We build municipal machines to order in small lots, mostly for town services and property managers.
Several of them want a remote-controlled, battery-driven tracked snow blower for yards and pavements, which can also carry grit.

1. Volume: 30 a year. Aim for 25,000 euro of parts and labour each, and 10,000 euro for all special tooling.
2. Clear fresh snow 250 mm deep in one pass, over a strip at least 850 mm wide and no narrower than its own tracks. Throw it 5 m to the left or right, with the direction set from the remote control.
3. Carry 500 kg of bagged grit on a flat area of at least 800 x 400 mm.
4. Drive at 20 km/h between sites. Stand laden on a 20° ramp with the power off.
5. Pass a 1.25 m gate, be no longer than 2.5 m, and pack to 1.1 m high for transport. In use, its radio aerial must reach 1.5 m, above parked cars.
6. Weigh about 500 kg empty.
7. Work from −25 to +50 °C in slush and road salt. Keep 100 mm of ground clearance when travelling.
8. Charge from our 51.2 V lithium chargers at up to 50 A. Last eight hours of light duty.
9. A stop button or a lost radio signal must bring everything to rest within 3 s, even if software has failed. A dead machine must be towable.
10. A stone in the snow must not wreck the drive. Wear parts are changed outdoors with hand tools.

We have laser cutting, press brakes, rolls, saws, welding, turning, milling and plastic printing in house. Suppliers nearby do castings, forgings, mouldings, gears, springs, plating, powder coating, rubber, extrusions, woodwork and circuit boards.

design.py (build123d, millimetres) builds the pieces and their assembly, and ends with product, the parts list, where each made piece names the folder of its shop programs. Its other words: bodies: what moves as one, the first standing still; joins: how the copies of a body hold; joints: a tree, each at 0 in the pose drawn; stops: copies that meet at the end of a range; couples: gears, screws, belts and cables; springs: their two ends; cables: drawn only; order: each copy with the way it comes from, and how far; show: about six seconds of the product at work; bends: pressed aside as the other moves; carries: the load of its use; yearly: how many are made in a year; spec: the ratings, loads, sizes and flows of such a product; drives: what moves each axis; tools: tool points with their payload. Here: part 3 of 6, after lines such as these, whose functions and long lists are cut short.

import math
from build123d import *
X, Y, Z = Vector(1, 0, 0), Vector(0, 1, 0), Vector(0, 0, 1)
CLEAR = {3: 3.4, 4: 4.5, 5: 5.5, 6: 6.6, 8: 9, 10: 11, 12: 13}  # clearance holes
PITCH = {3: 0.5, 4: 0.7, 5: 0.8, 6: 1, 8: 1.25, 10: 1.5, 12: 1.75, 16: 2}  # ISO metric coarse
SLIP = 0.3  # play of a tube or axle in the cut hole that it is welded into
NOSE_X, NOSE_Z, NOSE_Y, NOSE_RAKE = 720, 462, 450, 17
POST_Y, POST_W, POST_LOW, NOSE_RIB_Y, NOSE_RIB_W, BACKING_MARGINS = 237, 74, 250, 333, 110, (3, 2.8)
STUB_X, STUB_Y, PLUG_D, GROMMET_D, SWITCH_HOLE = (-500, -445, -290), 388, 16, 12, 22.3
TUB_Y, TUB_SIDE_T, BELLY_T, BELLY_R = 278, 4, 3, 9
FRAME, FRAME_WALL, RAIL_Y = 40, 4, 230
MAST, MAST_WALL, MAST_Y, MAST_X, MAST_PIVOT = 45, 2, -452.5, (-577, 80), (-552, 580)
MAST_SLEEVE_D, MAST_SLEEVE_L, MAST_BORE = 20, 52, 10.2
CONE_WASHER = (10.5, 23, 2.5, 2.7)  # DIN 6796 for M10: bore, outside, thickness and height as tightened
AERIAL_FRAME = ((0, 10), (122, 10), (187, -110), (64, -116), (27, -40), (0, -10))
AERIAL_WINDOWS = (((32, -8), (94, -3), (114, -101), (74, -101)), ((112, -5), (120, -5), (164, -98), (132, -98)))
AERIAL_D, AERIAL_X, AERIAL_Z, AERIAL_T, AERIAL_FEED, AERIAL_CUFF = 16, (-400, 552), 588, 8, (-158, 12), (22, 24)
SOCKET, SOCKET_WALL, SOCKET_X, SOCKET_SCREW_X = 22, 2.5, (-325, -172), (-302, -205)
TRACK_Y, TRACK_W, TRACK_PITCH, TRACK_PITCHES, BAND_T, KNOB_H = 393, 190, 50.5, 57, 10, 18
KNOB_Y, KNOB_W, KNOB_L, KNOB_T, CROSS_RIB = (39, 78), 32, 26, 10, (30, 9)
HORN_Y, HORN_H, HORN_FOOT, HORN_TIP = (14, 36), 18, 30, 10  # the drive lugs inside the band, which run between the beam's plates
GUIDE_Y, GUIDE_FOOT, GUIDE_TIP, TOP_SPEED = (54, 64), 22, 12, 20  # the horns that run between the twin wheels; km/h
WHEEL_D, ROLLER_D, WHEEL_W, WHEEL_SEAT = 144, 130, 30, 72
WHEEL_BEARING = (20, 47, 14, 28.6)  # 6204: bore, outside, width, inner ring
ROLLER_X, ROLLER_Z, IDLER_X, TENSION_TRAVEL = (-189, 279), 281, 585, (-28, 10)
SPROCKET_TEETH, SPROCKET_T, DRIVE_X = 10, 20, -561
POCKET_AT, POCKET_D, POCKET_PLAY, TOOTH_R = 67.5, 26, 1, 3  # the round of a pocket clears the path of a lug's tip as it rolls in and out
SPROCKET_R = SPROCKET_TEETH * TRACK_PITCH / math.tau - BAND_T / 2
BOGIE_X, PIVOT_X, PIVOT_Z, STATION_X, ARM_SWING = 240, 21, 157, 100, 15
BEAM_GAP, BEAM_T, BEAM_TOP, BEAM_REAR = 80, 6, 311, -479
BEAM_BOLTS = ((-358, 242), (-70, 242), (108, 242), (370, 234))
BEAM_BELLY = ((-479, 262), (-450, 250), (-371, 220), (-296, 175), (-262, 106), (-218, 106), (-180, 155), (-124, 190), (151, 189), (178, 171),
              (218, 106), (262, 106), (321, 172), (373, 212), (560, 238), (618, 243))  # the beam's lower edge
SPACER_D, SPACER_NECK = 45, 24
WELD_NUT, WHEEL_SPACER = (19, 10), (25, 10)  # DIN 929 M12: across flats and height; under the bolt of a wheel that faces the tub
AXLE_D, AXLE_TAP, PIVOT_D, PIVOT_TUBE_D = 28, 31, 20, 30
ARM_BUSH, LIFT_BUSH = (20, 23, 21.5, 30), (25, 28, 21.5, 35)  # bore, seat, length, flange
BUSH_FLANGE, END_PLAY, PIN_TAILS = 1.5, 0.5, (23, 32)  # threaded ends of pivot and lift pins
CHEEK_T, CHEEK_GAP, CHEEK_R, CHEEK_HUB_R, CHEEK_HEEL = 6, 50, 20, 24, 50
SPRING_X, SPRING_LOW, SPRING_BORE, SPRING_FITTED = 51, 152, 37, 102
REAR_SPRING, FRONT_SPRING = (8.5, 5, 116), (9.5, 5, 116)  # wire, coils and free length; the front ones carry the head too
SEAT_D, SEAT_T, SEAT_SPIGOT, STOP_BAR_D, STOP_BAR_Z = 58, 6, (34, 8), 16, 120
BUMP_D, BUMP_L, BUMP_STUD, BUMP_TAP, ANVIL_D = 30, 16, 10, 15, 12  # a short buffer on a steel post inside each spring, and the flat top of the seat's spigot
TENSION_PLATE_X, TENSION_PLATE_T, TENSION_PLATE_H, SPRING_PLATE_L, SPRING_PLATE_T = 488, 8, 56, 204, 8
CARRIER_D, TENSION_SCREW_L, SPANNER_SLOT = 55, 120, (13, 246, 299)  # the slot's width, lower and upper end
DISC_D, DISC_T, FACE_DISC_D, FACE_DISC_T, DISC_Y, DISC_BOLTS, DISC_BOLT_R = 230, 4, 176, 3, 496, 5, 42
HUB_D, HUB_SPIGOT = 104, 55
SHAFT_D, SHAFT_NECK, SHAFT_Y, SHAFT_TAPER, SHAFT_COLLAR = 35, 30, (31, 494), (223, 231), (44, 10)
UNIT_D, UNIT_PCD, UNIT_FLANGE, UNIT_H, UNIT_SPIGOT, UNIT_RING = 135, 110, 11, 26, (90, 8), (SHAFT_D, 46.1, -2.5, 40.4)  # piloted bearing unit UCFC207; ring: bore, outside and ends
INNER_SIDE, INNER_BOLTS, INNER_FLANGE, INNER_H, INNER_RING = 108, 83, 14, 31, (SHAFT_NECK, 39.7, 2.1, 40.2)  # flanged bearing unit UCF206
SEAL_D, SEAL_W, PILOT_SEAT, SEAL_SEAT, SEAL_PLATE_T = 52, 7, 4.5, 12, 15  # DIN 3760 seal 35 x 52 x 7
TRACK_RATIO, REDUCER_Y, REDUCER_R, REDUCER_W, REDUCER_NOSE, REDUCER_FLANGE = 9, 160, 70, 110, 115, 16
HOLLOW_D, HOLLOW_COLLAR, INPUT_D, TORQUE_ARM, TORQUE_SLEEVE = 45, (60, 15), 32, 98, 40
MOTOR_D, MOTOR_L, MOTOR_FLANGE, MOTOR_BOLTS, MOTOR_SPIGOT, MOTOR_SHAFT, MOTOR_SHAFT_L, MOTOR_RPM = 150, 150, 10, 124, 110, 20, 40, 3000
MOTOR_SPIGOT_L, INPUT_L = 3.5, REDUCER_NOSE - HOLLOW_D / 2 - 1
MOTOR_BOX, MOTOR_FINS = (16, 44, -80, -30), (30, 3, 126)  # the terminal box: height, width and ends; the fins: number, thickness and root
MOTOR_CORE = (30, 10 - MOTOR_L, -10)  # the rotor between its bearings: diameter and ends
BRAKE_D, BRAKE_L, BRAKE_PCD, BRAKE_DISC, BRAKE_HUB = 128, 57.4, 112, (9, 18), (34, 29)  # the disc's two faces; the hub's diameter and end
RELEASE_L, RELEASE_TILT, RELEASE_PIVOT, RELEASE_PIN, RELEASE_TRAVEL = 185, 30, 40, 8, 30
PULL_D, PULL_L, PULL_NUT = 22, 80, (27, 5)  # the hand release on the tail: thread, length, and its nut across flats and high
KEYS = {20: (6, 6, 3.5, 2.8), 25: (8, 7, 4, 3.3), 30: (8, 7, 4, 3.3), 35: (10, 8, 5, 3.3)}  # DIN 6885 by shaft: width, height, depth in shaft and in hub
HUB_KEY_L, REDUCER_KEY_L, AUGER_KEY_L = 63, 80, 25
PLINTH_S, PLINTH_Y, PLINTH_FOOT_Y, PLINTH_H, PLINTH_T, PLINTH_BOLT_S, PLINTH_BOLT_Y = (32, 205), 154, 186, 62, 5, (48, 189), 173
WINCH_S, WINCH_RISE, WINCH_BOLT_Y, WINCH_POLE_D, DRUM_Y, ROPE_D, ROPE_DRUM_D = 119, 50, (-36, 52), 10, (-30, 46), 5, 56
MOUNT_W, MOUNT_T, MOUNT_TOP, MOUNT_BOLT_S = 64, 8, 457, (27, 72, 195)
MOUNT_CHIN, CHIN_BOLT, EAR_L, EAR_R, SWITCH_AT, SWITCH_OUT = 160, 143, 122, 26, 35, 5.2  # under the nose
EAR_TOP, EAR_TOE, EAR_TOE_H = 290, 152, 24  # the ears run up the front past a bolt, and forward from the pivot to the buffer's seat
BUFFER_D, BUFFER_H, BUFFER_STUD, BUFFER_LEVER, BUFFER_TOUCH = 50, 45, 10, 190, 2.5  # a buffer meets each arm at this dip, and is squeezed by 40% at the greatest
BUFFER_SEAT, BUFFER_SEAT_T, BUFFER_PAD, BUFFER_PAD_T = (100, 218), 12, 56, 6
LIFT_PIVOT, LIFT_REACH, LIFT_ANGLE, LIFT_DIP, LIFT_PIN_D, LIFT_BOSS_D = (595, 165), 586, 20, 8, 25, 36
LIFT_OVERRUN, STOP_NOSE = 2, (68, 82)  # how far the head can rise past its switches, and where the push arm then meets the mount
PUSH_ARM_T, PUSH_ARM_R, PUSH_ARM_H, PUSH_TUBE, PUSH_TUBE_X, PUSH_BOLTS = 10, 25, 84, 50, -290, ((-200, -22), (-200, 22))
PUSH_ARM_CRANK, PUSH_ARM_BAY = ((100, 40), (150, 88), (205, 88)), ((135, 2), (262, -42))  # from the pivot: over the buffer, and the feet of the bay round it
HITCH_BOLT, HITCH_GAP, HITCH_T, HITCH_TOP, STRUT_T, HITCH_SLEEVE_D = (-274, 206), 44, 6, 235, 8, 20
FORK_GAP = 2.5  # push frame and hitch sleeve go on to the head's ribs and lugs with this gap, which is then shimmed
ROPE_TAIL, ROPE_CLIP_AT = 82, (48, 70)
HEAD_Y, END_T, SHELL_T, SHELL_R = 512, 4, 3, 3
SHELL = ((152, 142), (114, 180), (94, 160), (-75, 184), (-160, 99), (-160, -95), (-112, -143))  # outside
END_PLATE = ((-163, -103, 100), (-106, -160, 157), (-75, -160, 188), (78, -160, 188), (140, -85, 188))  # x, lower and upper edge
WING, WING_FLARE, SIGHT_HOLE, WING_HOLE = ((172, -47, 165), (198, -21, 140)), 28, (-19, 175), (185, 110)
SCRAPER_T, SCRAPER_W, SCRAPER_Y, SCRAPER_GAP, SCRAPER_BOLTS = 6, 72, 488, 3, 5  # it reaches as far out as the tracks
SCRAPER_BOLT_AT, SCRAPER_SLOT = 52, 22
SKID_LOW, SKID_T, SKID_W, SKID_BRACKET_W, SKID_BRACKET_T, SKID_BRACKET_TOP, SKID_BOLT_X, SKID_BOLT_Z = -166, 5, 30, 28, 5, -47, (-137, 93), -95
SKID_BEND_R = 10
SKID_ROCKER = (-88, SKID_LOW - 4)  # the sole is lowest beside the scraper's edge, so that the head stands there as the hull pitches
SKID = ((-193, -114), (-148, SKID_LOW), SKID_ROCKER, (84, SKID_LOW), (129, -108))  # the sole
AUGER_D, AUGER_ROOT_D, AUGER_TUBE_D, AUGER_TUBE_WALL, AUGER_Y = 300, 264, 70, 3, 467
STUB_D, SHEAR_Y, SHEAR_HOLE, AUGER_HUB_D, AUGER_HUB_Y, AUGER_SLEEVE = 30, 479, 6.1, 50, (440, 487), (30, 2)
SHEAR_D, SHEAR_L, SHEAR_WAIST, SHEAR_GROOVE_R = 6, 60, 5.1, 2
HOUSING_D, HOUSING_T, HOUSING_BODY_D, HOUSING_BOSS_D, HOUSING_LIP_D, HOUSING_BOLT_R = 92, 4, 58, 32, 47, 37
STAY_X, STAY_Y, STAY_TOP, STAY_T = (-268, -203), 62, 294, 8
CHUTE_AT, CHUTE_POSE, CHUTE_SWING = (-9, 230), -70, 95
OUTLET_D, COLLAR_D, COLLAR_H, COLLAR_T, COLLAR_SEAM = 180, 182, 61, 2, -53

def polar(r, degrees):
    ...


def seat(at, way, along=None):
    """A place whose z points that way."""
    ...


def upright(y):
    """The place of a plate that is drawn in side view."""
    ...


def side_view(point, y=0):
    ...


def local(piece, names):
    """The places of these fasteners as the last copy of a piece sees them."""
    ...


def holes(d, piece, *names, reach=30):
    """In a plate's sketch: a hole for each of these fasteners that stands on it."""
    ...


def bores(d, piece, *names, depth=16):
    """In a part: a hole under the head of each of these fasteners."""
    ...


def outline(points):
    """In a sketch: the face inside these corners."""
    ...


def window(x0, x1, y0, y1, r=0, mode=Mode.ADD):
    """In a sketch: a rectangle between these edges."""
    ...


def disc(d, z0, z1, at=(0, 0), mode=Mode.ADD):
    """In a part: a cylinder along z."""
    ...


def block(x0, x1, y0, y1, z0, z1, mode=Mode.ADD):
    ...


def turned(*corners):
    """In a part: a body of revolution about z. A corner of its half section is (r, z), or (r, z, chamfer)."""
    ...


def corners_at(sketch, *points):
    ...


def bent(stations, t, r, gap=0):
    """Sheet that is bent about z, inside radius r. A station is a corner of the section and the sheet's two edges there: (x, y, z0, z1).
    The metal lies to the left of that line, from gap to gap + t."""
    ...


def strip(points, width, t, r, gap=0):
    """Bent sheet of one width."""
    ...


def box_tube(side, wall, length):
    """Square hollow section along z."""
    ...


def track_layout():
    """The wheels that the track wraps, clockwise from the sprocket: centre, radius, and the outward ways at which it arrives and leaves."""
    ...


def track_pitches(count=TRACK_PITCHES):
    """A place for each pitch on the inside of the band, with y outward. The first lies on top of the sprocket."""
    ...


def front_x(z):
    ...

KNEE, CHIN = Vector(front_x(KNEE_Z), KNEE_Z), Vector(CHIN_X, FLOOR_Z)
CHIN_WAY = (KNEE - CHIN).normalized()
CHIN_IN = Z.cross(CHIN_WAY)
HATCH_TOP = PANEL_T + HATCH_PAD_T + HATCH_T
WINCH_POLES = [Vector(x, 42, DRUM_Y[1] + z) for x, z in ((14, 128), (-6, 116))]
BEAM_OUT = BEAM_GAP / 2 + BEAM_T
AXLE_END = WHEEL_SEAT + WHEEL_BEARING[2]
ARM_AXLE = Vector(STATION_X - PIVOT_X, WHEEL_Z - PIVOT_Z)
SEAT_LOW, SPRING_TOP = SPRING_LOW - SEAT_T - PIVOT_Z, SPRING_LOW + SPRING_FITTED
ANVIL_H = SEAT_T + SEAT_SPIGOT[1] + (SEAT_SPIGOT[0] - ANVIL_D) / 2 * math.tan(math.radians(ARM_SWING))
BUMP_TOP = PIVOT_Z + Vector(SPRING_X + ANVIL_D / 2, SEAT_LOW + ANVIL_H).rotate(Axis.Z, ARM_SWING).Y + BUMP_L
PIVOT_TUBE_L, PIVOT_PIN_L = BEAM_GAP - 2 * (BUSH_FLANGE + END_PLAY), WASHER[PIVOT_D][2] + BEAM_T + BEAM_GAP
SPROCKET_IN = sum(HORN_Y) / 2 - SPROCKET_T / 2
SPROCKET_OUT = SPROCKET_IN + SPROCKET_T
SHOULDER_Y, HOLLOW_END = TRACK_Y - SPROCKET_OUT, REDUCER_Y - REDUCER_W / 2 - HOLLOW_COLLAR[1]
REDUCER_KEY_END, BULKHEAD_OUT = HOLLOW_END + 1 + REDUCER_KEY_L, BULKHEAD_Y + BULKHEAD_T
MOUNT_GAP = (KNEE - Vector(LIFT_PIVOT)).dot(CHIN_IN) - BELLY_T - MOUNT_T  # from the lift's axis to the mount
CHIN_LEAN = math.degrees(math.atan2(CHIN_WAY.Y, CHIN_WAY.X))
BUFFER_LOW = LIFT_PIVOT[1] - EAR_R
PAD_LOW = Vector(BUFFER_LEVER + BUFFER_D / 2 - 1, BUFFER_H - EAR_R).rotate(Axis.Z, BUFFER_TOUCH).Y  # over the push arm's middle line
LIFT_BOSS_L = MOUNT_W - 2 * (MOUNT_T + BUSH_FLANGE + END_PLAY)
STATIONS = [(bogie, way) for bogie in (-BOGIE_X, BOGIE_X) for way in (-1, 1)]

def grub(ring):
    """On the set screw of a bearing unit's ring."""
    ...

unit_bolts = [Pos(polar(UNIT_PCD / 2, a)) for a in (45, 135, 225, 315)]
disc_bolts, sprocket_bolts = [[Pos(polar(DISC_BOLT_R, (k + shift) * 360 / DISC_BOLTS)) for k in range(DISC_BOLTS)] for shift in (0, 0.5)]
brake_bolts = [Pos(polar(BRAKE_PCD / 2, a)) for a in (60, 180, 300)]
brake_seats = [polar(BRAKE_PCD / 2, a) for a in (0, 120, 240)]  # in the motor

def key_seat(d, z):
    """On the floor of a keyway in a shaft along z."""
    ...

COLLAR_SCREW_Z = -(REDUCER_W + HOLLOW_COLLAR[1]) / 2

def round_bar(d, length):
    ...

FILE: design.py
def make_mast():
    with BuildPart() as mast:
        add(box_tube(MAST, MAST_WALL, MAST_X[1] - MAST_X[0]))
        bores(MAST_SLEEVE_D + 0.25, "Mast", "Mast bolt", depth=2 * MAST)
        bores(GROMMET_D, "Mast", "Lead grommet", depth=4)
    return mast.part


def make_mast_sleeve():
    """The pivot bolt clamps the cheeks on its ends, and their friction holds the mast; two conical washers keep the clamp as paint and faces wear."""
    return bush_tube(MAST_SLEEVE_D, MAST_BORE, MAST_SLEEVE_L)


def make_aerial_socket():
    with BuildPart() as socket:
        add(box_tube(SOCKET, SOCKET_WALL, SOCKET_X[1] - SOCKET_X[0]))
        bores(CLEAR[5], "Aerial socket", "Socket screw", depth=8)
    return socket.part


def make_mast_washer():
    bore, outside, t, height = CONE_WASHER
    with BuildPart() as cone:
        turned((outside / 2, 0), (outside / 2, t), (bore / 2, height), (bore / 2, height - t))
    return cone.part


def make_aerial_rod():
    """A collinear aerial in a glass-fibre tube. Only its foot, in the socket, is metal."""
    feed_x, feed_h = AERIAL_FEED
    with BuildPart() as rod:
        disc(AERIAL_D, 0, AERIAL_X[1] - AERIAL_X[0])
        with Locations(seat((0, feed_h / 2, feed_x - AERIAL_X[0]), Y)):
            Cylinder(4.5, feed_h)
        bores(5, "Aerial rod", "Socket screw", depth=SOCKET)
    return rod.part


def make_aerial_frame():
    """A guard and handle of plastic, which doesn't detune the aerial; its cuff is glued on the tip."""
    cuff_d, cuff_l = AERIAL_CUFF
    with BuildPart() as frame:
        with BuildSketch() as plate:
            outline(AERIAL_FRAME)
            fillet(corners_at(plate, *AERIAL_FRAME[1:4]), 10)
            with BuildSketch(mode=Mode.SUBTRACT) as windows:
                for corners in AERIAL_WINDOWS:
                    outline(corners)
                fillet(windows.vertices(), 4)
        extrude(amount=AERIAL_T / 2, both=True)
        with Locations(seat((-cuff_l, 0, 0), X)):
            Cylinder(cuff_d / 2, 2 * cuff_l, align=(Align.CENTER, Align.CENTER, Align.MIN))
            Cylinder(AERIAL_D / 2 + 0.15, cuff_l, align=(Align.CENTER, Align.CENTER, Align.MIN), mode=Mode.SUBTRACT)
    return frame.part


# ---------------------------------------------------------------- running gear

def beam_plate(name, spacer_hole, pivot_hole):
    with BuildPart() as beam:
        with BuildSketch() as plate:
            nose = BEAM_BELLY[-1], (BEAM_BELLY[-1][0], BEAM_TOP)
            outline([(BEAM_REAR, BEAM_TOP), *BEAM_BELLY, nose[1]])
            fillet(corners_at(plate, *nose), 30)
            fillet(corners_at(plate, *BEAM_BELLY[1:-2]), 20)
            with Locations(*BEAM_BOLTS):
                Circle(spacer_hole / 2, mode=Mode.SUBTRACT)
            with Locations(*[(bogie + way * PIVOT_X, PIVOT_Z) for bogie, way in STATIONS]):
                Circle(pivot_hole / 2, mode=Mode.SUBTRACT)
            holes(AXLE_D + SLIP, name, "Roller axle", reach=BEAM_GAP)
            holes(STOP_BAR_D + SLIP, name, "Stop bar", reach=BEAM_GAP)
            with Locations((IDLER_X + sum(TENSION_TRAVEL) / 2, ROLLER_Z)):
                SlotCenterToCenter(TENSION_TRAVEL[1] - TENSION_TRAVEL[0] - 0.4, AXLE_D + 0.4, mode=Mode.SUBTRACT)
        extrude(amount=BEAM_T / 2, both=True)
    return beam.part


def make_beam_outer_plate():
    width, low, high = SPANNER_SLOT
    with BuildPart() as beam:
        add(beam_plate("Beam outer plate", CLEAR[12], PIVOT_D + SLIP))
        with BuildSketch():
            with Locations((TENSION_PLATE_X, (low + high) / 2)):
                with GridLocations(TENSION_PLATE_T + width + 1, 0, 2, 1):
                    RectangleRounded(width, high - low, 4)  # a spanner reaches each nut of the tensioner from the side
        extrude(amount=BEAM_T, both=True, mode=Mode.SUBTRACT)
    return beam.part


def make_beam_inner_plate():
    return beam_plate("Beam inner plate", SPACER_NECK + SLIP, 12 + SLIP)


def make_beam_spacer():
    shoulder, end = TRACK_Y - BEAM_OUT - TUB_Y, TRACK_Y + BEAM_GAP / 2 - TUB_Y
    with BuildPart() as spacer:
        turned((CLEAR[12] / 2, 0), (SPACER_D / 2, 0, 1), (SPACER_D / 2, shoulder), (SPACER_NECK / 2, shoulder), (SPACER_NECK / 2, end, 1), (CLEAR[12] / 2, end))
    return spacer.part


def make_spring_plate():
    with BuildPart() as plate:
        with BuildSketch():
            Rectangle(SPRING_PLATE_L, BEAM_GAP)
            with GridLocations(2 * (PIVOT_X + SPRING_X), 0, 2, 1):
                Circle((BUMP_D + SLIP) / 2, mode=Mode.SUBTRACT)
        extrude(amount=SPRING_PLATE_T / 2, both=True)
    return plate.part


def make_bump_post():
    """Guides the spring and carries the buffer. It is welded from above, flush with the spring plate."""
    top = BUMP_TOP - SPRING_TOP - SPRING_PLATE_T
    with BuildPart() as post:
        turned((0, top), (BUMP_D / 2, top, 2), (BUMP_D / 2, 0, 0.5), (4, 0), (4, -BUMP_TAP), (0, -BUMP_TAP))
    return post.part


def make_stop_bar():
    """The heels of two arms meet it when the wheels hang."""
    return round_bar(STOP_BAR_D, 2 * BEAM_OUT)


def make_tension_plate():
    with BuildPart() as plate:
        with BuildSketch():
            Rectangle(BEAM_GAP, TENSION_PLATE_H)
            Circle(12.5 / 2, mode=Mode.SUBTRACT)
        extrude(amount=TENSION_PLATE_T / 2, both=True)
    return plate.part


def make_arm_cheek():
    heel = Vector(-PIVOT_X, STOP_BAR_Z - PIVOT_Z).rotate(Axis.Z, ARM_SWING).X + STOP_BAR_D / 2
    with BuildPart() as cheek:
        with BuildSketch() as plate:
            outline([(heel, SEAT_LOW), (heel, -CHEEK_HEEL), ARM_AXLE + polar(CHEEK_HUB_R, -112), ARM_AXLE + polar(CHEEK_HUB_R, 20), (SPRING_X + SEAT_D / 2 + 6, SEAT_LOW)])
            Circle(CHEEK_R)
            with Locations(ARM_AXLE):
                Circle(CHEEK_HUB_R)
                Circle((AXLE_D + SLIP) / 2, mode=Mode.SUBTRACT)
            Circle((PIVOT_TUBE_D + SLIP) / 2, mode=Mode.SUBTRACT)
        extrude(amount=CHEEK_T / 2, both=True)
    return cheek.part


def bush_tube(d, bore, length):
    with BuildPart() as tube:
        turned((bore / 2, -length / 2, 0.5), (d / 2, -length / 2, 0.5), (d / 2, length / 2, 0.5), (bore / 2, length / 2, 0.5))
    return tube.part


def make_pivot_tube():
    return bush_tube(PIVOT_TUBE_D, ARM_BUSH[1], PIVOT_TUBE_L)


def make_spring_seat():
    """The spigot's cone lies level on the buffer at the top of the arm's swing."""
    d, h = SEAT_SPIGOT
    with BuildPart() as spring_seat:
        turned((0, 0), (SEAT_D / 2, 0), (SEAT_D / 2, SEAT_T, 0.5), (d / 2, SEAT_T), (d / 2, SEAT_T + h, 1), (ANVIL_D / 2, ANVIL_H), (0, ANVIL_H))
    return spring_seat.part


def coil_spring(wire):
    with BuildPart() as spring:
        with BuildSketch():
            Circle(SPRING_BORE / 2 + wire)
            Circle(SPRING_BORE / 2, mode=Mode.SUBTRACT)
        extrude(amount=SPRING_FITTED)
    return spring.part


def make_rear_spring():
    return coil_spring(REAR_SPRING[0])


def make_front_spring():
    return coil_spring(FRONT_SPRING[0])


def hexagon_pin(flats, d, length, thread, tail):
    """A pin turned from hexagon bar, with a thread for a lock nut beyond its shoulder."""
    head, r, pitch = flats / 3, d / 2 - 0.025, PITCH[thread]
    root, relief, end = thread / 2 - 0.75 * pitch, -length - 1.5 * pitch - 0.4, -length - tail
    with BuildPart() as pin:
        turned((0, head), (flats * 0.6, head, flats * 0.1), (flats * 0.6, 0), (r, 0), (r, -length, 1), (root, -length), (root, relief), (thread / 2, relief), (thread / 2, end, 0.7 * pitch), (0, end))
        with BuildSketch():
            Circle(flats)
            RegularPolygon(flats / 2, 6, major_radius=False, mode=Mode.SUBTRACT)
        extrude(amount=head, mode=Mode.SUBTRACT)
    return pin.part


def make_pivot_pin():
    """Its shoulder is drawn against the beam's inner plate."""
    return hexagon_pin(22, PIVOT_D, PIVOT_PIN_L, 12, PIN_TAILS[0])


def make_axle():
    """A journal and a shoulder for a 6204 bearing at each end, and a tapped hole for the bolt that clamps it."""
    end, r = AXLE_END - 0.3, WHEEL_BEARING[0] / 2 - 0.005
    half = [(0, end - AXLE_TAP), (6, end - AXLE_TAP), (6, end), (r, end, 0.8), (r, WHEEL_SEAT), (AXLE_D / 2, WHEEL_SEAT, 0.5)]
    with BuildPart() as bar:
        turned(*half, *[(c[0], -c[1], *c[2:]) for c in half[::-1]])
    return bar.part


def make_wheel_spacer():
    """Brings a bolt's hexagon out of the wheel, where a spanner reaches it between track and tub."""
    return bush_tube(WHEEL_SPACER[0], 12.5, WHEEL_SPACER[1])


def make_idler_carrier():
    """Holds the idler's axle from one beam plate to the other. The tension screw is tightened into it, on to the axle."""
    with BuildPart() as carrier:
        add(bush_tube(CARRIER_D, AXLE_D + 0.1, BEAM_GAP - 2 * END_PLAY))
        with Locations(seat((0, 0, 0), -X)):
            Cylinder(6, CARRIER_D, align=(Align.CENTER, Align.CENTER, Align.MIN), mode=Mode.SUBTRACT)
    return carrier.part


def rubber_wheel(d):
    r, (bore, seat_d, width, _) = d / 2, WHEEL_BEARING
    back, face, lip = -7, WHEEL_W - 7, seat_d / 2 - 2.5
    with BuildPart() as wheel:
        turned((lip, back), (lip, 0), (seat_d / 2, 0), (seat_d / 2, width), (lip, width), (lip, face), (30, face), (34, face - 6), (r - 22, face - 6), (r - 18, face),
               (r, face, 3), (r, back, 3), (r - 18, back), (r - 22, back + 6), (34, back + 6), (30, back))
    return wheel.part


def make_road_wheel():
    return rubber_wheel(WHEEL_D)


def make_roller():
    return rubber_wheel(ROLLER_D)


def bearing_ring(bearing, outer):
    bore, outside, width, rim = bearing
    r0, r1 = (rim / 2 + 0.05, outside / 2) if outer else (bore / 2, rim / 2)
    with BuildPart() as ring:
        turned((r0, 0), (r1, 0), (r1, width), (r0, width))
    return ring.part


def horn(foot, tip):
    return [(-foot / 2, 3), (-foot / 2, 0), (-tip / 2, -HORN_H), (tip / 2, -HORN_H), (foot / 2, 0), (foot / 2, 3)]


def make_track():
    """An endless rubber band with V-shaped knobs and a middle row of cross ribs outside, and two rows each of drive lugs and guide horns inside."""
    wraps, pitches = track_layout(), track_pitches()
    with BuildPart() as knob:
        with BuildSketch(Plane((0, BAND_T - 3, 0), X, Y)):
            outline([(KNOB_L / 2, 0), (KNOB_T - KNOB_L / 2, KNOB_W / 2), (-KNOB_L / 2, KNOB_W / 2), (KNOB_L / 2 - KNOB_T - 4, 0), (-KNOB_L / 2, -KNOB_W / 2), (KNOB_T - KNOB_L / 2, -KNOB_W / 2)])
        extrude(amount=KNOB_H + 3)
    with BuildPart() as track:
        with BuildSketch():
            for rise, mode in ((BAND_T, Mode.ADD), (0, Mode.SUBTRACT)):
                with BuildLine():
                    for (centre, r, arrive, leave), (onward, onward_r, _, _) in zip(wraps, wraps[1:] + wraps[:1]):
                        ThreePointArc(*[centre + polar(r + rise, way) for way in (arrive, (arrive + leave) / 2, leave)])
                        Line(centre + polar(r + rise, leave), onward + polar(onward_r + rise, leave))
                make_face(mode=mode)
        extrude(amount=TRACK_W / 2, both=True)
        for (inner, outer), section in ((HORN_Y, horn(HORN_FOOT, HORN_TIP)), (GUIDE_Y, horn(GUIDE_FOOT, GUIDE_TIP))):
            with BuildSketch(Plane.XY.offset(inner), Plane.XY.offset(-outer)):
                with Locations(*pitches):
                    outline(section)
            extrude(amount=outer - inner)
        with Locations(*[p * Pos(0, 0, way * y) for p in pitches for y in KNOB_Y for way in (-1, 1)]):
            add(knob.part)
        with Locations(*[p * Pos(0, BAND_T + (KNOB_H - 3) / 2, 0) for p in track_pitches(2 * TRACK_PITCHES)]):
            Box(CROSS_RIB[1], KNOB_H + 3, CROSS_RIB[0])
        block(-TRACK_Y, TRACK_Y, -KNOB_H, 0, -TRACK_W, TRACK_W, mode=Mode.SUBTRACT)  # pressed flat on the floor
    return track.part


# ---------------------------------------------------------------- track drives

def keyway(bore, z0, z1):
    """In a part: a hub's keyway, on +x."""
    width, _, _, depth = KEYS[bore]
    block(0, bore / 2 + depth, -width / 2, width / 2, z0, z1, mode=Mode.SUBTRACT)


def key_slot(d, z, length):
    """In a part: a shaft's keyway, on +x."""
    with BuildSketch(Plane(key_seat(d, z))) as slot:
        SlotOverall(length, KEYS[d][0])
    extrude(slot.sketch, amount=d, mode=Mode.SUBTRACT)


def make_drive_shaft():
    """It goes in from outside, neck first: the neck's keyway passes under the seal's lip, and a taper leads the lip on to its seat. The hub is drawn against the collar."""
    (start, end), (collar_d, collar_l), r, neck = SHAFT_Y, SHAFT_COLLAR, SHAFT_D / 2 - 0.01, SHAFT_NECK / 2 - 0.01
    with BuildPart() as shaft:
        turned((0, start), (neck, start, 1), (neck, SHAFT_TAPER[0]), (r, SHAFT_TAPER[1]), (r, SHOULDER_Y - collar_l), (collar_d / 2, SHOULDER_Y - collar_l, 0.5), (collar_d / 2, SHOULDER_Y, 0.5),
               (r, SHOULDER_Y), (r, end, 1), (6, end), (6, end - AXLE_TAP), (0, end - AXLE_TAP))
        key_slot(SHAFT_D, TRACK_Y, HUB_KEY_L)
        key_slot(SHAFT_NECK, start, 2 * (REDUCER_KEY_END - start))  # open at the end, so that the key slides in under the reducer
    return shaft.part


def make_bearing_unit():
    """Its spigot goes through the tub's side and centres the seal plate."""
    spigot_r, spigot_l = UNIT_SPIGOT[0] / 2 - 0.02, UNIT_SPIGOT[1]
    with BuildPart() as unit:
        turned((0, -spigot_l), (spigot_r, -spigot_l, 1), (spigot_r, 0), (UNIT_D / 2, 0), (UNIT_D / 2, UNIT_FLANGE, 1), (41, UNIT_FLANGE), (40, UNIT_H), (0, UNIT_H))
        disc(UNIT_RING[1] + 0.1, -spigot_l, UNIT_H, mode=Mode.SUBTRACT)
        with Locations(*unit_bolts):
            Cylinder(7, 3 * UNIT_FLANGE, mode=Mode.SUBTRACT)
    return unit.part


def make_inner_bearing_unit():
    with BuildPart() as unit:
        with BuildSketch():
            RectangleRounded(INNER_SIDE, INNER_SIDE, (INNER_SIDE - INNER_BOLTS) / 2)
            with GridLocations(INNER_BOLTS, INNER_BOLTS, 2, 2):
                Circle(6, mode=Mode.SUBTRACT)
        extrude(amount=INNER_FLANGE)
        turned((0, INNER_FLANGE), (39.5, INNER_FLANGE), (36.8, INNER_H), (0, INNER_H))
        disc(INNER_RING[1] + 0.1, 0, INNER_H, mode=Mode.SUBTRACT)
    return unit.part


def unit_ring(sizes):
    bore, outside, low, high = sizes
    with BuildPart() as ring:
        turned((bore / 2, low), (outside / 2, low, 0.6), (outside / 2, high, 0.6), (bore / 2, high))
        with Locations(grub(sizes)):
            Cylinder(3, 16, mode=Mode.SUBTRACT)
    return ring.part


def make_seal_plate():
    """The seats of the bearing unit's spigot and of the seal are bored in one set-up."""
    back = -SEAL_PLATE_T / 2
    with BuildPart() as plate:
        with BuildSketch():
            Circle(UNIT_D / 2)
            Circle(SHAFT_D / 2 + 3, mode=Mode.SUBTRACT)
            holes(CLEAR[12], "Seal plate", "Seal plate bolt")
        extrude(amount=SEAL_PLATE_T / 2, both=True)
        disc(UNIT_SPIGOT[0], back, back + PILOT_SEAT, mode=Mode.SUBTRACT)
        disc(SEAL_D, back, back + SEAL_SEAT, mode=Mode.SUBTRACT)
    return plate.part


def make_shaft_seal():
    with BuildPart() as seal:
        turned((SHAFT_D / 2, 0), (SEAL_D / 2, 0, 0.5), (SEAL_D / 2, SEAL_W), (SEAL_D / 2 - 1.5, SEAL_W), (SEAL_D / 2 - 1.5, 2), (SHAFT_D / 2 + 2.5, 2), (SHAFT_D / 2 + 2.5, SEAL_W - 1), (SHAFT_D / 2, SEAL_W - 1))
    return seal.part

def make_reducer():
    """It rides on the drive shaft and carries the motor; a torque arm with a rubber bush is bolted to the bulkhead."""
    side, eye, sleeve = REDUCER_W / 2, (-TORQUE_ARM, 0), BULKHEAD_OUT - REDUCER_Y
    with BuildPart() as case:
        with BuildSketch():
            Circle(REDUCER_R)
            window(0, REDUCER_NOSE - REDUCER_FLANGE, -REDUCER_R, REDUCER_R)
        extrude(amount=side, both=True)
        with BuildSketch(Plane.YZ.offset(REDUCER_NOSE)):
            RectangleRounded(MOTOR_D, MOTOR_D, 12)
        extrude(amount=-REDUCER_FLANGE)
        block(-TORQUE_ARM, 0, -18, 18, -side, 12 - side)
        disc(36, sleeve + 16, sleeve + TORQUE_SLEEVE - 2, eye)
        disc(24, sleeve, sleeve + TORQUE_SLEEVE, eye)
        disc(12.5, sleeve, 0, eye, mode=Mode.SUBTRACT)
        with Locations(seat((40, 0, 0), Y)):
            Cylinder(9, 2 * REDUCER_R + 10)  # oil plugs, for either way up
        disc(HOLLOW_D + 0.1, -side, side, mode=Mode.SUBTRACT)
        with Locations(seat((REDUCER_NOSE, 0, 0), X)):
            Cylinder(MOTOR_SPIGOT / 2, 8, mode=Mode.SUBTRACT)
            Cylinder(INPUT_D / 2 + 0.05, 2 * INPUT_L, mode=Mode.SUBTRACT)
        bores(8, "Reducer", "Motor screw", depth=MOTOR_FLANGE + REDUCER_FLANGE + 4)
    return case.part


def set_screw_hole(d, z=0):
    """In a part: from the outside of a hub to its keyway."""
    with Locations(seat((0, 0, z), X)):
        Cylinder(d / 2, 100, align=(Align.CENTER, Align.CENTER, Align.MIN), mode=Mode.SUBTRACT)


def make_reducer_output():
    side, (collar_d, collar_l) = REDUCER_W / 2, HOLLOW_COLLAR
    with BuildPart() as hollow:
        turned((SHAFT_NECK / 2, side, 0.5), (HOLLOW_D / 2, side), (HOLLOW_D / 2, -side - 0.5), (collar_d / 2, -side - 0.5), (collar_d / 2, -side - collar_l, 1), (SHAFT_NECK / 2, -side - collar_l, 0.5))
        keyway(SHAFT_NECK, -REDUCER_W, REDUCER_W)
        set_screw_hole(8, COLLAR_SCREW_Z)
    return hollow.part


def make_reducer_input():
    with BuildPart() as pinion:
        disc(INPUT_D, MOTOR_SPIGOT_L + 0.1, INPUT_L - 0.1)
        disc(MOTOR_SHAFT, 0, MOTOR_SHAFT_L + 2, mode=Mode.SUBTRACT)
        keyway(MOTOR_SHAFT, 0, MOTOR_SHAFT_L + 2)
    return pinion.part


def make_track_motor():
    """A fan on the tail blows along its fins."""
    (height, width, front, back), (fins, fin_t, root_d) = MOTOR_BOX, MOTOR_FINS
    with BuildPart() as motor:
        with BuildSketch():
            RectangleRounded(MOTOR_D, MOTOR_D, 12)
            with GridLocations(MOTOR_BOLTS, MOTOR_BOLTS, 2, 2):
                Circle(CLEAR[8] / 2, mode=Mode.SUBTRACT)
        extrude(amount=-MOTOR_FLANGE)
        disc(root_d, -MOTOR_L, -MOTOR_FLANGE)
        with BuildSketch(Plane.XY.offset(-MOTOR_FLANGE)):
            with PolarLocations(root_d / 2 - 1, fins):
                Rectangle((MOTOR_D - root_d) / 2, fin_t, align=(Align.MIN, Align.CENTER))
        extrude(amount=MOTOR_FLANGE + 8 - MOTOR_L)
        disc(MOTOR_SPIGOT - 0.05, 0, MOTOR_SPIGOT_L)
        block(0, MOTOR_D / 2 + height, -width / 2, width / 2, front, back)  # terminal box
        disc(MOTOR_SHAFT + 0.1, -MOTOR_L, 4, mode=Mode.SUBTRACT)
        disc(MOTOR_CORE[0] + 1, MOTOR_CORE[1] - 0.1, MOTOR_CORE[2] + 0.1, mode=Mode.SUBTRACT)
        for p in brake_seats:
            disc(6, -MOTOR_L, 16 - MOTOR_L, (p.X, p.Y), mode=Mode.SUBTRACT)
    return motor.part


def motor_shaft(back, seats, end):
    width, height, depth, _ = KEYS[MOTOR_SHAFT]
    with BuildPart() as rotor:
        turned((0, back), (MOTOR_SHAFT / 2, back, 1), (MOTOR_SHAFT / 2, end, 1), (0, end))
        for z0, z1 in seats:
            block(0, MOTOR_SHAFT / 2 - depth + height, -width / 2, width / 2, z0, z1)  # key
    return rotor.part


def make_track_motor_rotor():
    with BuildPart() as rotor:
        add(motor_shaft(-MOTOR_L - 29, ((-MOTOR_L - 28, -MOTOR_L - 10), (8, MOTOR_SHAFT_L - 4)), MOTOR_SHAFT_L))
        disc(*MOTOR_CORE)
    return rotor.part


def make_brake():
    (near, far), bore = BRAKE_DISC, BRAKE_HUB[0] / 2 + 0.5
    with BuildPart() as brake:
        turned((bore, 0), (BRAKE_D / 2, 0), (BRAKE_D / 2, near), (bore, near))  # friction flange
        turned((bore, far), (BRAKE_D / 2, far), (BRAKE_D / 2, BRAKE_L, 1), (bore, BRAKE_L))  # armature and coil
        with Locations(*[p * Pos(0, 0, BRAKE_L / 2) for p in brake_bolts]):
            Cylinder(5, BRAKE_L)
            Cylinder(3.2, BRAKE_L, mode=Mode.SUBTRACT)
        with Locations(*[seat((0, way * BRAKE_D / 2, RELEASE_PIVOT), Y) for way in (-1, 1)]):
            Cylinder(RELEASE_PIN / 2 + 0.05, 21, mode=Mode.SUBTRACT)
    return brake.part


def make_brake_lever():
    """The brake's hand release, a yoke on two pins. It has no latch: the brake's springs take it back."""
    r = BRAKE_D / 2 + 4
    with BuildPart() as lever:
        with BuildSketch():
            Circle(r + 4)
            Circle(r, mode=Mode.SUBTRACT)
            window(-RELEASE_PIN, BRAKE_D, -BRAKE_D, BRAKE_D, mode=Mode.INTERSECT)
        extrude(amount=7, both=True)
        for way in (-1, 1):
            with Locations(seat((0, way * (r + 2), 0), Y * -way)):
                Cylinder(RELEASE_PIN / 2, 16, align=(Align.CENTER, Align.CENTER, Align.MIN))
        with Locations(seat((r + 2, 0, 0), X)):
            Cylinder(5, RELEASE_L + 6 - r, align=(Align.CENTER, Align.CENTER, Align.MIN))
    return lever.part


def make_release_body():
    """Its contacts open as soon as the handle leaves its seat."""
    with BuildPart() as body:
        turned((4.05, 4), (15, 4, 1), (15, 0), (PULL_D / 2, 0), (PULL_D / 2, -16), (9.5, -16), (9.5, -PULL_L), (6.05, -PULL_L), (6.05, RELEASE_TRAVEL + 10 - PULL_L), (4.05, RELEASE_TRAVEL + 10 - PULL_L))
    return body.part


def make_release_handle():
    """Pulls the brake's lever by a wire rope. A quarter turn locks it out for towing; that catch is left undrawn"""
    with BuildPart() as handle:
        turned((0, 4 - PULL_L), (6, 4 - PULL_L), (6, 10 - PULL_L), (4, 10 - PULL_L), (4, 4), (7, 4), (7, 30), (0, 30))
        with Locations(seat((0, 0, 32), X)):
            Cylinder(8, 64)
    return handle.part


def make_release_nut():
    flats, height = PULL_NUT
    with BuildPart() as nut:
        hexagon(flats, 0, height)
        disc(PULL_D, 0, height, mode=Mode.SUBTRACT)
    return nut.part


def make_brake_disc():
    (near, far), (hub_d, hub_end), rim = BRAKE_DISC, BRAKE_HUB, BRAKE_PCD / 2 - 6
    with BuildPart() as rotor:
        turned((MOTOR_SHAFT / 2, near + 0.1), (rim, near + 0.1), (rim, far - 0.1), (hub_d / 2, far - 0.1), (hub_d / 2, hub_end), (MOTOR_SHAFT / 2, hub_end))
        keyway(MOTOR_SHAFT, 0, BRAKE_L)
    return rotor.part


def make_sprocket_hub():
    """Its flange is tapped through, for the bolts of the inner and of the outer wheel by turns."""
    half = [(SHAFT_D / 2, SPROCKET_OUT, 0.5), (HUB_SPIGOT / 2 - 0.05, SPROCKET_OUT, 1), (HUB_SPIGOT / 2 - 0.05, SPROCKET_IN), (HUB_D / 2, SPROCKET_IN, 1)]
    with BuildPart() as hub:
        turned(*half, *[(c[0], -c[1], *c[2:]) for c in half[::-1]])
        keyway(SHAFT_D, -SPROCKET_OUT, SPROCKET_OUT)
        with Locations(*disc_bolts, *sprocket_bolts):
            Cylinder(4, 2 * SPROCKET_OUT, mode=Mode.SUBTRACT)
    return hub.part


def make_sprocket_wheel():
    """The flank at a pocket's mouth drives a lug of the track by its foot; below that the pocket is relieved for the lug's tip."""
    pockets = [Rot(0, 0, k * 360 / SPROCKET_TEETH - 90) for k in range(SPROCKET_TEETH)]
    with BuildPart() as wheel:
        with BuildSketch() as plate:
            Circle(SPROCKET_R)
            with Locations(*[p * Pos(0, SPROCKET_R) for p in pockets]):
                Polygon(*horn(HORN_FOOT + 2 * POCKET_PLAY, HORN_TIP + 2 * POCKET_PLAY), align=None, mode=Mode.SUBTRACT)
            with Locations(*[p * Pos(0, POCKET_AT) for p in pockets]):
                Circle(POCKET_D / 2, mode=Mode.SUBTRACT)
            fillet([v for v in plate.vertices() if Vector(v).length > POCKET_AT], TOOTH_R)
            Circle(HUB_SPIGOT / 2, mode=Mode.SUBTRACT)
            with Locations(*disc_bolts):
                Circle(CLEAR[8] / 2, mode=Mode.SUBTRACT)
        extrude(amount=SPROCKET_T)
    return wheel.part


def make_disc_spacer():
    length = DISC_Y - TRACK_Y - SPROCKET_OUT
    with BuildPart() as spacer:
        turned((SHAFT_D / 2, 0, 0.5), (HUB_D / 2, 0, 1), (HUB_D / 2, length, 1), (SHAFT_D / 2, length, 0.5))
        with Locations(*disc_bolts):
            Cylinder(CLEAR[8] / 2, 3 * length, mode=Mode.SUBTRACT)
    return spacer.part


def sprocket_disc(d, t):
    with BuildPart() as plate:
        with BuildSketch():
            Circle(d / 2)
            Circle(CLEAR[12] / 2, mode=Mode.SUBTRACT)
            with Locations(*disc_bolts):
                Circle(CLEAR[8] / 2, mode=Mode.SUBTRACT)
        extrude(amount=t / 2, both=True)
    return plate.part


def make_guard_disc():
    return sprocket_disc(DISC_D, DISC_T)


def make_face_disc():
    return sprocket_disc(FACE_DISC_D, FACE_DISC_T)


# ---------------------------------------------------------------- winch and hitch

def make_plinth():
    wall, foot = PLINTH_Y - PLINTH_T, HATCH_TOP
    half = [(PLINTH_FOOT_Y, foot), (wall, foot), (wall, PLINTH_H - PLINTH_T)]
    with BuildPart() as plinth:
        with Locations(seat((sum(PLINTH_S) / 2, 0, 0), X, Y)):
            add(strip([(-y, z) for y, z in half] + half[::-1], PLINTH_S[1] - PLINTH_S[0], PLINTH_T, PLINTH_T))
        with Locations(upright(0)):
            lip = PLINTH_S[1] + PLINTH_T + 1
            add(strip([(PLINTH_S[1] - 10, PLINTH_H - PLINTH_T), (lip, PLINTH_H - PLINTH_T), (lip, PLINTH_H - 26)], 2 * (wall - 2 * PLINTH_T), PLINTH_T, PLINTH_T))
        block(lip, lip + PLINTH_T, -PLINTH_Y, PLINTH_Y, PLINTH_H - 26, PLINTH_H - 2 * PLINTH_T - 2)  # the lip runs on over the ends of the walls
        bores(CLEAR[8], "Plinth", "Plinth bolt", "Winch bolt", depth=PLINTH_T)
        disc(GROMMET_D, 0, PLINTH_H, (WINCH_S, sum(DRUM_Y) / 2), mode=Mode.SUBTRACT)  # for the lead of the drum's sensor
    return plinth.part


def make_winch():
    """Gearbox on the right of the drum and motor on its left, joined by the foot and two tie bars."""
    right, left = DRUM_Y
    with BuildPart() as winch:
        turned((0, right - 68), (29, right - 68, 4), (33, right - 55), (48, right - 52, 5), (48, right), (10.1, right), (10.1, right - 20), (0, right - 20))
        turned((0, left + 14), (10.1, left + 14), (10.1, left), (48, left), (48, left + 24, 4), (35, left + 24), (35, left + 138, 6), (0, left + 138))
        with PolarLocations(34, 12):
            with Locations((0, 0, right - 63)):
                Cylinder(4, 14, mode=Mode.SUBTRACT)  # flutes of the free-spool knob
        with PolarLocations(46, 4, 45):
            with Locations((0, 0, right - 22)):
                Cylinder(6, 44)  # bosses and screws of the gearbox
            with Locations((0, 0, right - 46)):
                Cylinder(4, 6)
        block(-54, 54, 43, WINCH_RISE, right - 50, left + 20)
        for z0, z1 in ((right - 40, right), (left, left + 20)):
            block(-43, 43, 20, 43, z0, z1)
        with Locations((-33, -32, (right + left) / 2), (33, -32, (right + left) / 2)):
            Cylinder(4, left - right + 16)
        with Locations(*[seat(p, -Y) for p in WINCH_POLES]):
            Cylinder(WINCH_POLE_D / 2, 14, align=(Align.CENTER, Align.CENTER, Align.MIN))
        bores(8, "Winch", "Winch bolt", depth=PLINTH_T + 18)
    return winch.part


def make_terminal_boot():
    with BuildPart() as boot:
        turned((0, -6), (8, -6, 2), (8, 6.5), (0, 6.5))
        with Locations(seat((0, 0, 0), -X)):
            Cylinder(5.5, 15, align=(Align.CENTER, Align.CENTER, Align.MIN))
            Cylinder(4.1, 15, align=(Align.CENTER, Align.CENTER, Align.MIN), mode=Mode.SUBTRACT)
        disc(0.94 * WINCH_POLE_D, -4.2, 6.5, mode=Mode.SUBTRACT)  # it is stretched over the stud
    return boot.part


def make_winch_drum():
    right, left = DRUM_Y[0] + 0.5, DRUM_Y[1] - 0.5
    with BuildPart() as drum:
        turned((0, right - 19), (10, right - 19), (10, right), (40, right), (40, right + 3), (ROPE_DRUM_D / 2, right + 3), (ROPE_DRUM_D / 2, left - 3), (40, left - 3), (40, left),
               (10, left), (10, left + 13), (0, left + 13))
    return drum.part


def make_mount():
    with BuildPart() as mount:
        add(strip([(front_x(MOUNT_TOP), MOUNT_TOP), KNEE, KNEE - CHIN_WAY * MOUNT_CHIN], MOUNT_W, MOUNT_T, BELLY_R + BELLY_T, gap=BELLY_T))
        bores(CLEAR[12], "Mount", "Mount bolt", "Chin bolt")
        bores(12, "Mount", "Lift switch")
    return mount.part


def mount_ear(hole):
    out, pivot, forward = BELLY_T + MOUNT_T, Vector(LIFT_PIVOT), polar(1, -NOSE_RAKE)
    knee, toe = KNEE + (forward - CHIN_IN) * out / (1 - forward.dot(CHIN_IN)), Vector(pivot.X + EAR_TOE, BUFFER_LOW)
    top = Vector(front_x(EAR_TOP), EAR_TOP) + forward * out
    with BuildPart() as ear:
        with BuildSketch() as plate:
            outline([top, knee, KNEE - CHIN_IN * out - CHIN_WAY * EAR_L, pivot + polar(EAR_R, CHIN_LEAN + 195), (pivot.X, BUFFER_LOW), toe, toe + Vector(0, EAR_TOE_H), top + forward * MOUNT_T])
            fillet(corners_at(plate, knee), BELLY_R + out)
            with Locations(pivot):
                Circle(EAR_R)
                Circle((hole + SLIP) / 2, mode=Mode.SUBTRACT)
        extrude(amount=MOUNT_T / 2, both=True)
    return ear.part


def make_mount_inner_ear():
    return mount_ear(LIFT_PIN_D)


def make_mount_outer_ear():
    """The lift pin's shoulder is drawn against it."""
    return mount_ear(16)


def make_buffer_seat():
    """Welded under the toes of a mount's two ears."""
    with BuildPart() as plate:
        with BuildSketch():
            window(BUFFER_SEAT[0] - BUFFER_LEVER, BUFFER_SEAT[1] - BUFFER_LEVER, -MOUNT_W / 2, MOUNT_W / 2, 6)
            Circle(10 / 2, mode=Mode.SUBTRACT)
        extrude(amount=BUFFER_SEAT_T / 2, both=True)
    return plate.part


def make_buffer_pad():
    with BuildPart() as pad:
        with BuildSketch():
            RectangleRounded(BUFFER_PAD, BUFFER_PAD, 6)
        extrude(amount=BUFFER_PAD_T / 2, both=True)
    return pad.part


def make_lift_switch():
    """An inductive switch that sees the push arm at the top of its rise, and opens; the arm's nose meets the mount before the arm can touch it."""
    with BuildPart() as switch:
        disc(12, -BELLY_T - MOUNT_T - SWITCH_OUT, 34)
        with BuildSketch():
            RegularPolygon(8.5, 6, major_radius=False)
        extrude(amount=4)
    return switch.part


def make_lift_boss():
    return bush_tube(LIFT_BOSS_D, LIFT_BUSH[1], LIFT_BOSS_L)


def flanged_bush(bore, seat_d, length, flange):
    with BuildPart() as bush:
        turned((bore / 2, BUSH_FLANGE), (flange / 2, BUSH_FLANGE), (flange / 2, 0), (seat_d / 2, 0), (seat_d / 2, BUSH_FLANGE - length, 0.6), (bore / 2, BUSH_FLANGE - length))
    return bush.part


def make_lift_pin():
    return hexagon_pin(32, LIFT_PIN_D, MOUNT_W - MOUNT_T, 16, PIN_TAILS[1])


def make_push_arm():
    """It is cranked over the buffer that ends its fall; a nose ends its rise."""
    front, pivot, lean = PUSH_BOLTS[0][0] + 26, Vector(-LIFT_REACH), CHIN_LEAN - LIFT_ANGLE - LIFT_OVERRUN
    nose = [polar(s, lean) + polar(MOUNT_GAP, lean + 90) for s in STOP_NOSE]
    bay = [(BUFFER_LEVER + way * (BUFFER_PAD / 2 + 4), PAD_LOW + BUFFER_PAD_T) for way in (-1, 1)]
    upper = [pivot + Vector(p) for p in (polar(PUSH_ARM_R, 93), nose[0] + polar(8, -105), *nose, *PUSH_ARM_CRANK)]
    lower = [pivot + Vector(p) for p in (polar(PUSH_ARM_R, -78), PUSH_ARM_BAY[0], *bay, PUSH_ARM_BAY[1])]
    with BuildPart() as arm:
        with BuildSketch() as plate:
            outline([*upper, (PUSH_TUBE_X, PUSH_ARM_H / 2), (front, PUSH_ARM_H / 2), (front, -PUSH_ARM_H / 2), *lower[::-1]])
            fillet([*plate.vertices().group_by(Axis.X)[-1], *corners_at(plate, *upper[-2:], lower[1], lower[-1])], 10)
            with Locations(pivot):
                Circle(PUSH_ARM_R)
                Circle((LIFT_BOSS_D + SLIP) / 2, mode=Mode.SUBTRACT)
            holes(CLEAR[12], "Push arm", "Push bolt")
        extrude(amount=PUSH_ARM_T / 2, both=True)
    return arm.part


def make_push_tube():
    return box_tube(PUSH_TUBE, FRAME_WALL, 2 * POST_Y - PUSH_ARM_T)


def make_strut():
    """Brings the rope's pull down to the push frame."""
    eye = Vector(HITCH_BOLT)
    with BuildPart() as strut:
        with BuildSketch():
            outline([(PUSH_TUBE_X - PUSH_TUBE / 2 + 4, PUSH_TUBE / 2), (PUSH_TUBE_X + PUSH_TUBE / 2 - 4, PUSH_TUBE / 2), eye + polar(20, -5), eye + polar(20, 175)])
            with Locations(eye):
                Circle(20)
                Circle(CLEAR[12] / 2, mode=Mode.SUBTRACT)
        extrude(amount=STRUT_T / 2, both=True)
    return strut.part


def make_hitch_sleeve():
    return bush_tube(HITCH_SLEEVE_D, 12.5, HITCH_GAP - FORK_GAP)


def doubled_rope(x0, x1, mode=Mode.ADD):
    """In a part: the rope and its tail side by side, along x."""
    with BuildSketch(Plane.YZ.offset(x0)) as section:
        SlotOverall(2 * ROPE_D, ROPE_D)
    extrude(section.sketch, amount=x1 - x0, mode=mode)


def make_rope_end():
    with BuildPart() as eye:
        turned((HITCH_SLEEVE_D / 2 + 0.1, -5, 1), (17, -5, 2), (17, 5, 2), (HITCH_SLEEVE_D / 2 + 0.1, 5, 1))
        doubled_rope(14, ROPE_TAIL)
    return eye.part


def make_rope_clip():
    with BuildPart() as clip:
        with BuildSketch(Plane.XZ):
            SlotOverall(25, 12, rotation=90)
        extrude(amount=8, both=True)
        with BuildSketch(Plane.XZ):
            with GridLocations(0, 13, 1, 2):
                RegularPolygon(4, 6, major_radius=False)  # nuts
        extrude(amount=12)
        with Locations(*[seat((0, -9, z), Y) for z in (-6.5, 6.5)]):
            Cylinder(2.5, 14)  # legs of the U-bolt
        doubled_rope(-7, 7, Mode.SUBTRACT)
    return clip.part


# ---------------------------------------------------------------- blower head

def make_shell():
    axis = Axis(Vector(CHUTE_AT), polar(1, 90 - LIFT_ANGLE))
    a, corner, b = map(Vector, SHELL[2:5])
    ways, r = [(corner - a).normalized(), (b - corner).normalized()], OUTLET_D / 2 + 0.5
    back = (SHELL_R + SHELL_T) * math.tan(math.radians(ways[0].get_angle(ways[1]) / 2))
    ends = corner - ways[0] * back, corner + ways[1] * back
    with BuildPart() as shell:
        add(strip(SHELL, 2 * HEAD_Y, SHELL_T, SHELL_R))
        for way, side in zip(ways, (0.5, 1)):  # the opening for the outlet, cut square to two facets and the bend between them
            inward = Z.cross(way)
            with BuildSketch(Plane(Plane(corner + inward * SHELL_T * side, way, inward).intersect(axis) - inward * SHELL_T * side, way, inward)):
                Ellipse(r / abs(inward.dot(axis.direction)), r)
            extrude(amount=SHELL_T, mode=Mode.SUBTRACT)
        with BuildSketch():
            outline([ends[0], corner, ends[1], ends[1] + Z.cross(ways[1]) * (SHELL_R + SHELL_T)])
        extrude(amount=r * 0.9, both=True, mode=Mode.SUBTRACT)
        with Locations(*local("Shell", ["Scraper bolt"])):
            Box(8.5, 8.5, 3 * SHELL_T, mode=Mode.SUBTRACT)
    return shell.part


def end_plate():
    with BuildPart() as plate:
        add(bent([(x, HEAD_Y, *edges) for x, *edges in END_PLATE] + [(x, HEAD_Y + WING_FLARE, *edges) for x, *edges in WING], END_T, END_T))
        for d, at in ((HOUSING_BODY_D + SLIP, (0, 0)), (CLEAR[8], SIGHT_HOLE)):
            with Locations(seat(side_view(at, HEAD_Y), Y)):
                Cylinder(d / 2, 3 * END_T, mode=Mode.SUBTRACT)
        bores(CLEAR[8], "End plate left", "Housing bolt", "Skid bolt")
    return plate.part


def make_end_plate_left():
    with BuildPart() as plate:
        add(end_plate())
        bores(CLEAR[8], "End plate left", "Cradle bolt")
        with Locations(seat(side_view(WING_HOLE, HEAD_Y + WING_FLARE), Y)):
            Cylinder(CLEAR[8] / 2, 3 * END_T, mode=Mode.SUBTRACT)
    return plate.part


def make_end_plate_right():
    with BuildPart() as plate:
        mirror(end_plate(), Plane.XZ)
    return plate.part


def make_head_rib():
    (back, top), (_, low), rear = SHELL[4], SHELL[5], PUSH_BOLTS[0][0] - 26
    with BuildPart() as rib:
        with BuildSketch():
            outline([(back, low + 5), (back, top - 5), (rear, PUSH_ARM_H / 2), (rear, -PUSH_ARM_H / 2)])
            holes(CLEAR[12], "Head rib", "Push bolt")
        extrude(amount=STRUT_T / 2, both=True)
    return rib.part


def make_hitch_lug():
    (back, top), eye = SHELL[4], Vector(HITCH_BOLT)
    root, crown = Vector(SHELL[4]) + polar(22, 45), [(back - 2, HITCH_TOP - 34), (back - 51, HITCH_TOP), (eye.X - 20, HITCH_TOP), (eye.X - 20, eye.Y - 16)]
    with BuildPart() as lug:
        with BuildSketch() as plate:
            outline([(back, top - 50), (back, top), root, *crown])
            fillet(corners_at(plate, *crown), 14)
            holes(CLEAR[12], "Hitch lug", "Hitch nut")
        extrude(amount=HITCH_T / 2, both=True)
    return lug.part


def make_cable_stay():
    """An upright plate with a slit, in which a rope or cable can be hung."""
    (rear, front), (back, top) = STAY_X, SHELL[4]
    with BuildPart() as stay:
        with BuildSketch() as plate:
            outline([(back, top - 60), (back, top - 5), (front, STAY_TOP - 110), (front, STAY_TOP), (rear, STAY_TOP), (rear, STAY_TOP - 110)])
            fillet(plate.vertices().group_by(Axis.Y)[-1], 10)
            with Locations(((rear + front) / 2, STAY_TOP - 10)):
                SlotCenterToCenter(120, 10, rotation=85, mode=Mode.SUBTRACT)
        extrude(amount=STAY_T / 2, both=True)
    return stay.part


def make_scraper():
    with BuildPart() as scraper:
        with BuildSketch(Plane.YZ):
            outline([(0, 0), (SCRAPER_W, 0), (SCRAPER_W, -SCRAPER_T), (SCRAPER_T - 1, -SCRAPER_T), (0, -1)])  # the edge is ground to lie flat on the road
        extrude(amount=SCRAPER_Y, both=True)
        with Locations(*local("Scraper", ["Scraper bolt"])):
            Box(8.5, SCRAPER_SLOT, 4 * SCRAPER_T, mode=Mode.SUBTRACT)
    return scraper.part


def make_skid():
    return strip(SKID, SKID_W, SKID_T, SKID_BEND_R)


def skid_bracket(x):
    with BuildPart() as bracket:
        with BuildSketch() as plate:
            outline([(SKID[0][0], 0), *SKID, (SKID[-1][0], 0)])
            fillet(corners_at(plate, *SKID[1:-1]), SKID_BEND_R + SKID_T)
            offset(amount=-SKID_T)  # it stands on the sole
            window(x - SKID_BRACKET_W / 2, x + SKID_BRACKET_W / 2, SKID_ROCKER[1], SKID_BRACKET_TOP, 2, mode=Mode.INTERSECT)
            with Locations((x, (SKID_BOLT_Z + SKID_BRACKET_TOP - 12) / 2)):
                SlotCenterToCenter(SKID_BRACKET_TOP - 12 - SKID_BOLT_Z, CLEAR[8], rotation=90, mode=Mode.SUBTRACT)
        extrude(amount=SKID_BRACKET_T / 2, both=True)
    return bracket.part


def make_skid_rear_bracket():
    return skid_bracket(SKID_BOLT_X[0])


def make_skid_front_bracket():
    return skid_bracket(SKID_BOLT_X[1])


def make_auger_tube():
    with BuildPart() as tube:
        with BuildSketch():
            Circle(AUGER_TUBE_D / 2)
            Circle(AUGER_TUBE_D / 2 - AUGER_TUBE_WALL, mode=Mode.SUBTRACT)
        extrude(amount=AUGER_Y, both=True)
    return tube.part


def shear_hole(z):
    with Locations(seat((0, 0, z), X)):
        Cylinder(SHEAR_HOLE / 2, 2 * AUGER_HUB_D, mode=Mode.SUBTRACT)


def make_shear_bolt():
    """It is grooved at the two places where it passes from the hub into the stub, and breaks there."""
    with BuildPart() as bolt:
        add(hex_bolt(SHEAR_D, SHEAR_L))
        with BuildSketch(Plane.XZ):
            with Locations(*[(SHEAR_WAIST / 2 + SHEAR_GROOVE_R, (way * STUB_D - AUGER_HUB_D) / 2) for way in (-1, 1)]):
                Circle(SHEAR_GROOVE_R)
        revolve(axis=Axis.Z, mode=Mode.SUBTRACT)
    return bolt.part


def make_auger_hub():
    """The two hubs are bored in line once the auger is welded."""
    plug, (start, end) = AUGER_TUBE_D / 2 - AUGER_TUBE_WALL - SLIP, [y - AUGER_Y for y in AUGER_HUB_Y]
    with BuildPart() as hub:
        turned((STUB_D / 2, start, 2), (plug, start, 1), (plug, 0), (AUGER_TUBE_D / 2 - 1, 0), (AUGER_TUBE_D / 2 - 1, 3), (AUGER_HUB_D / 2, 3), (AUGER_HUB_D / 2, end, 1), (STUB_D / 2, end, 2))
        shear_hole(SHEAR_Y - AUGER_Y)
    return hub.part
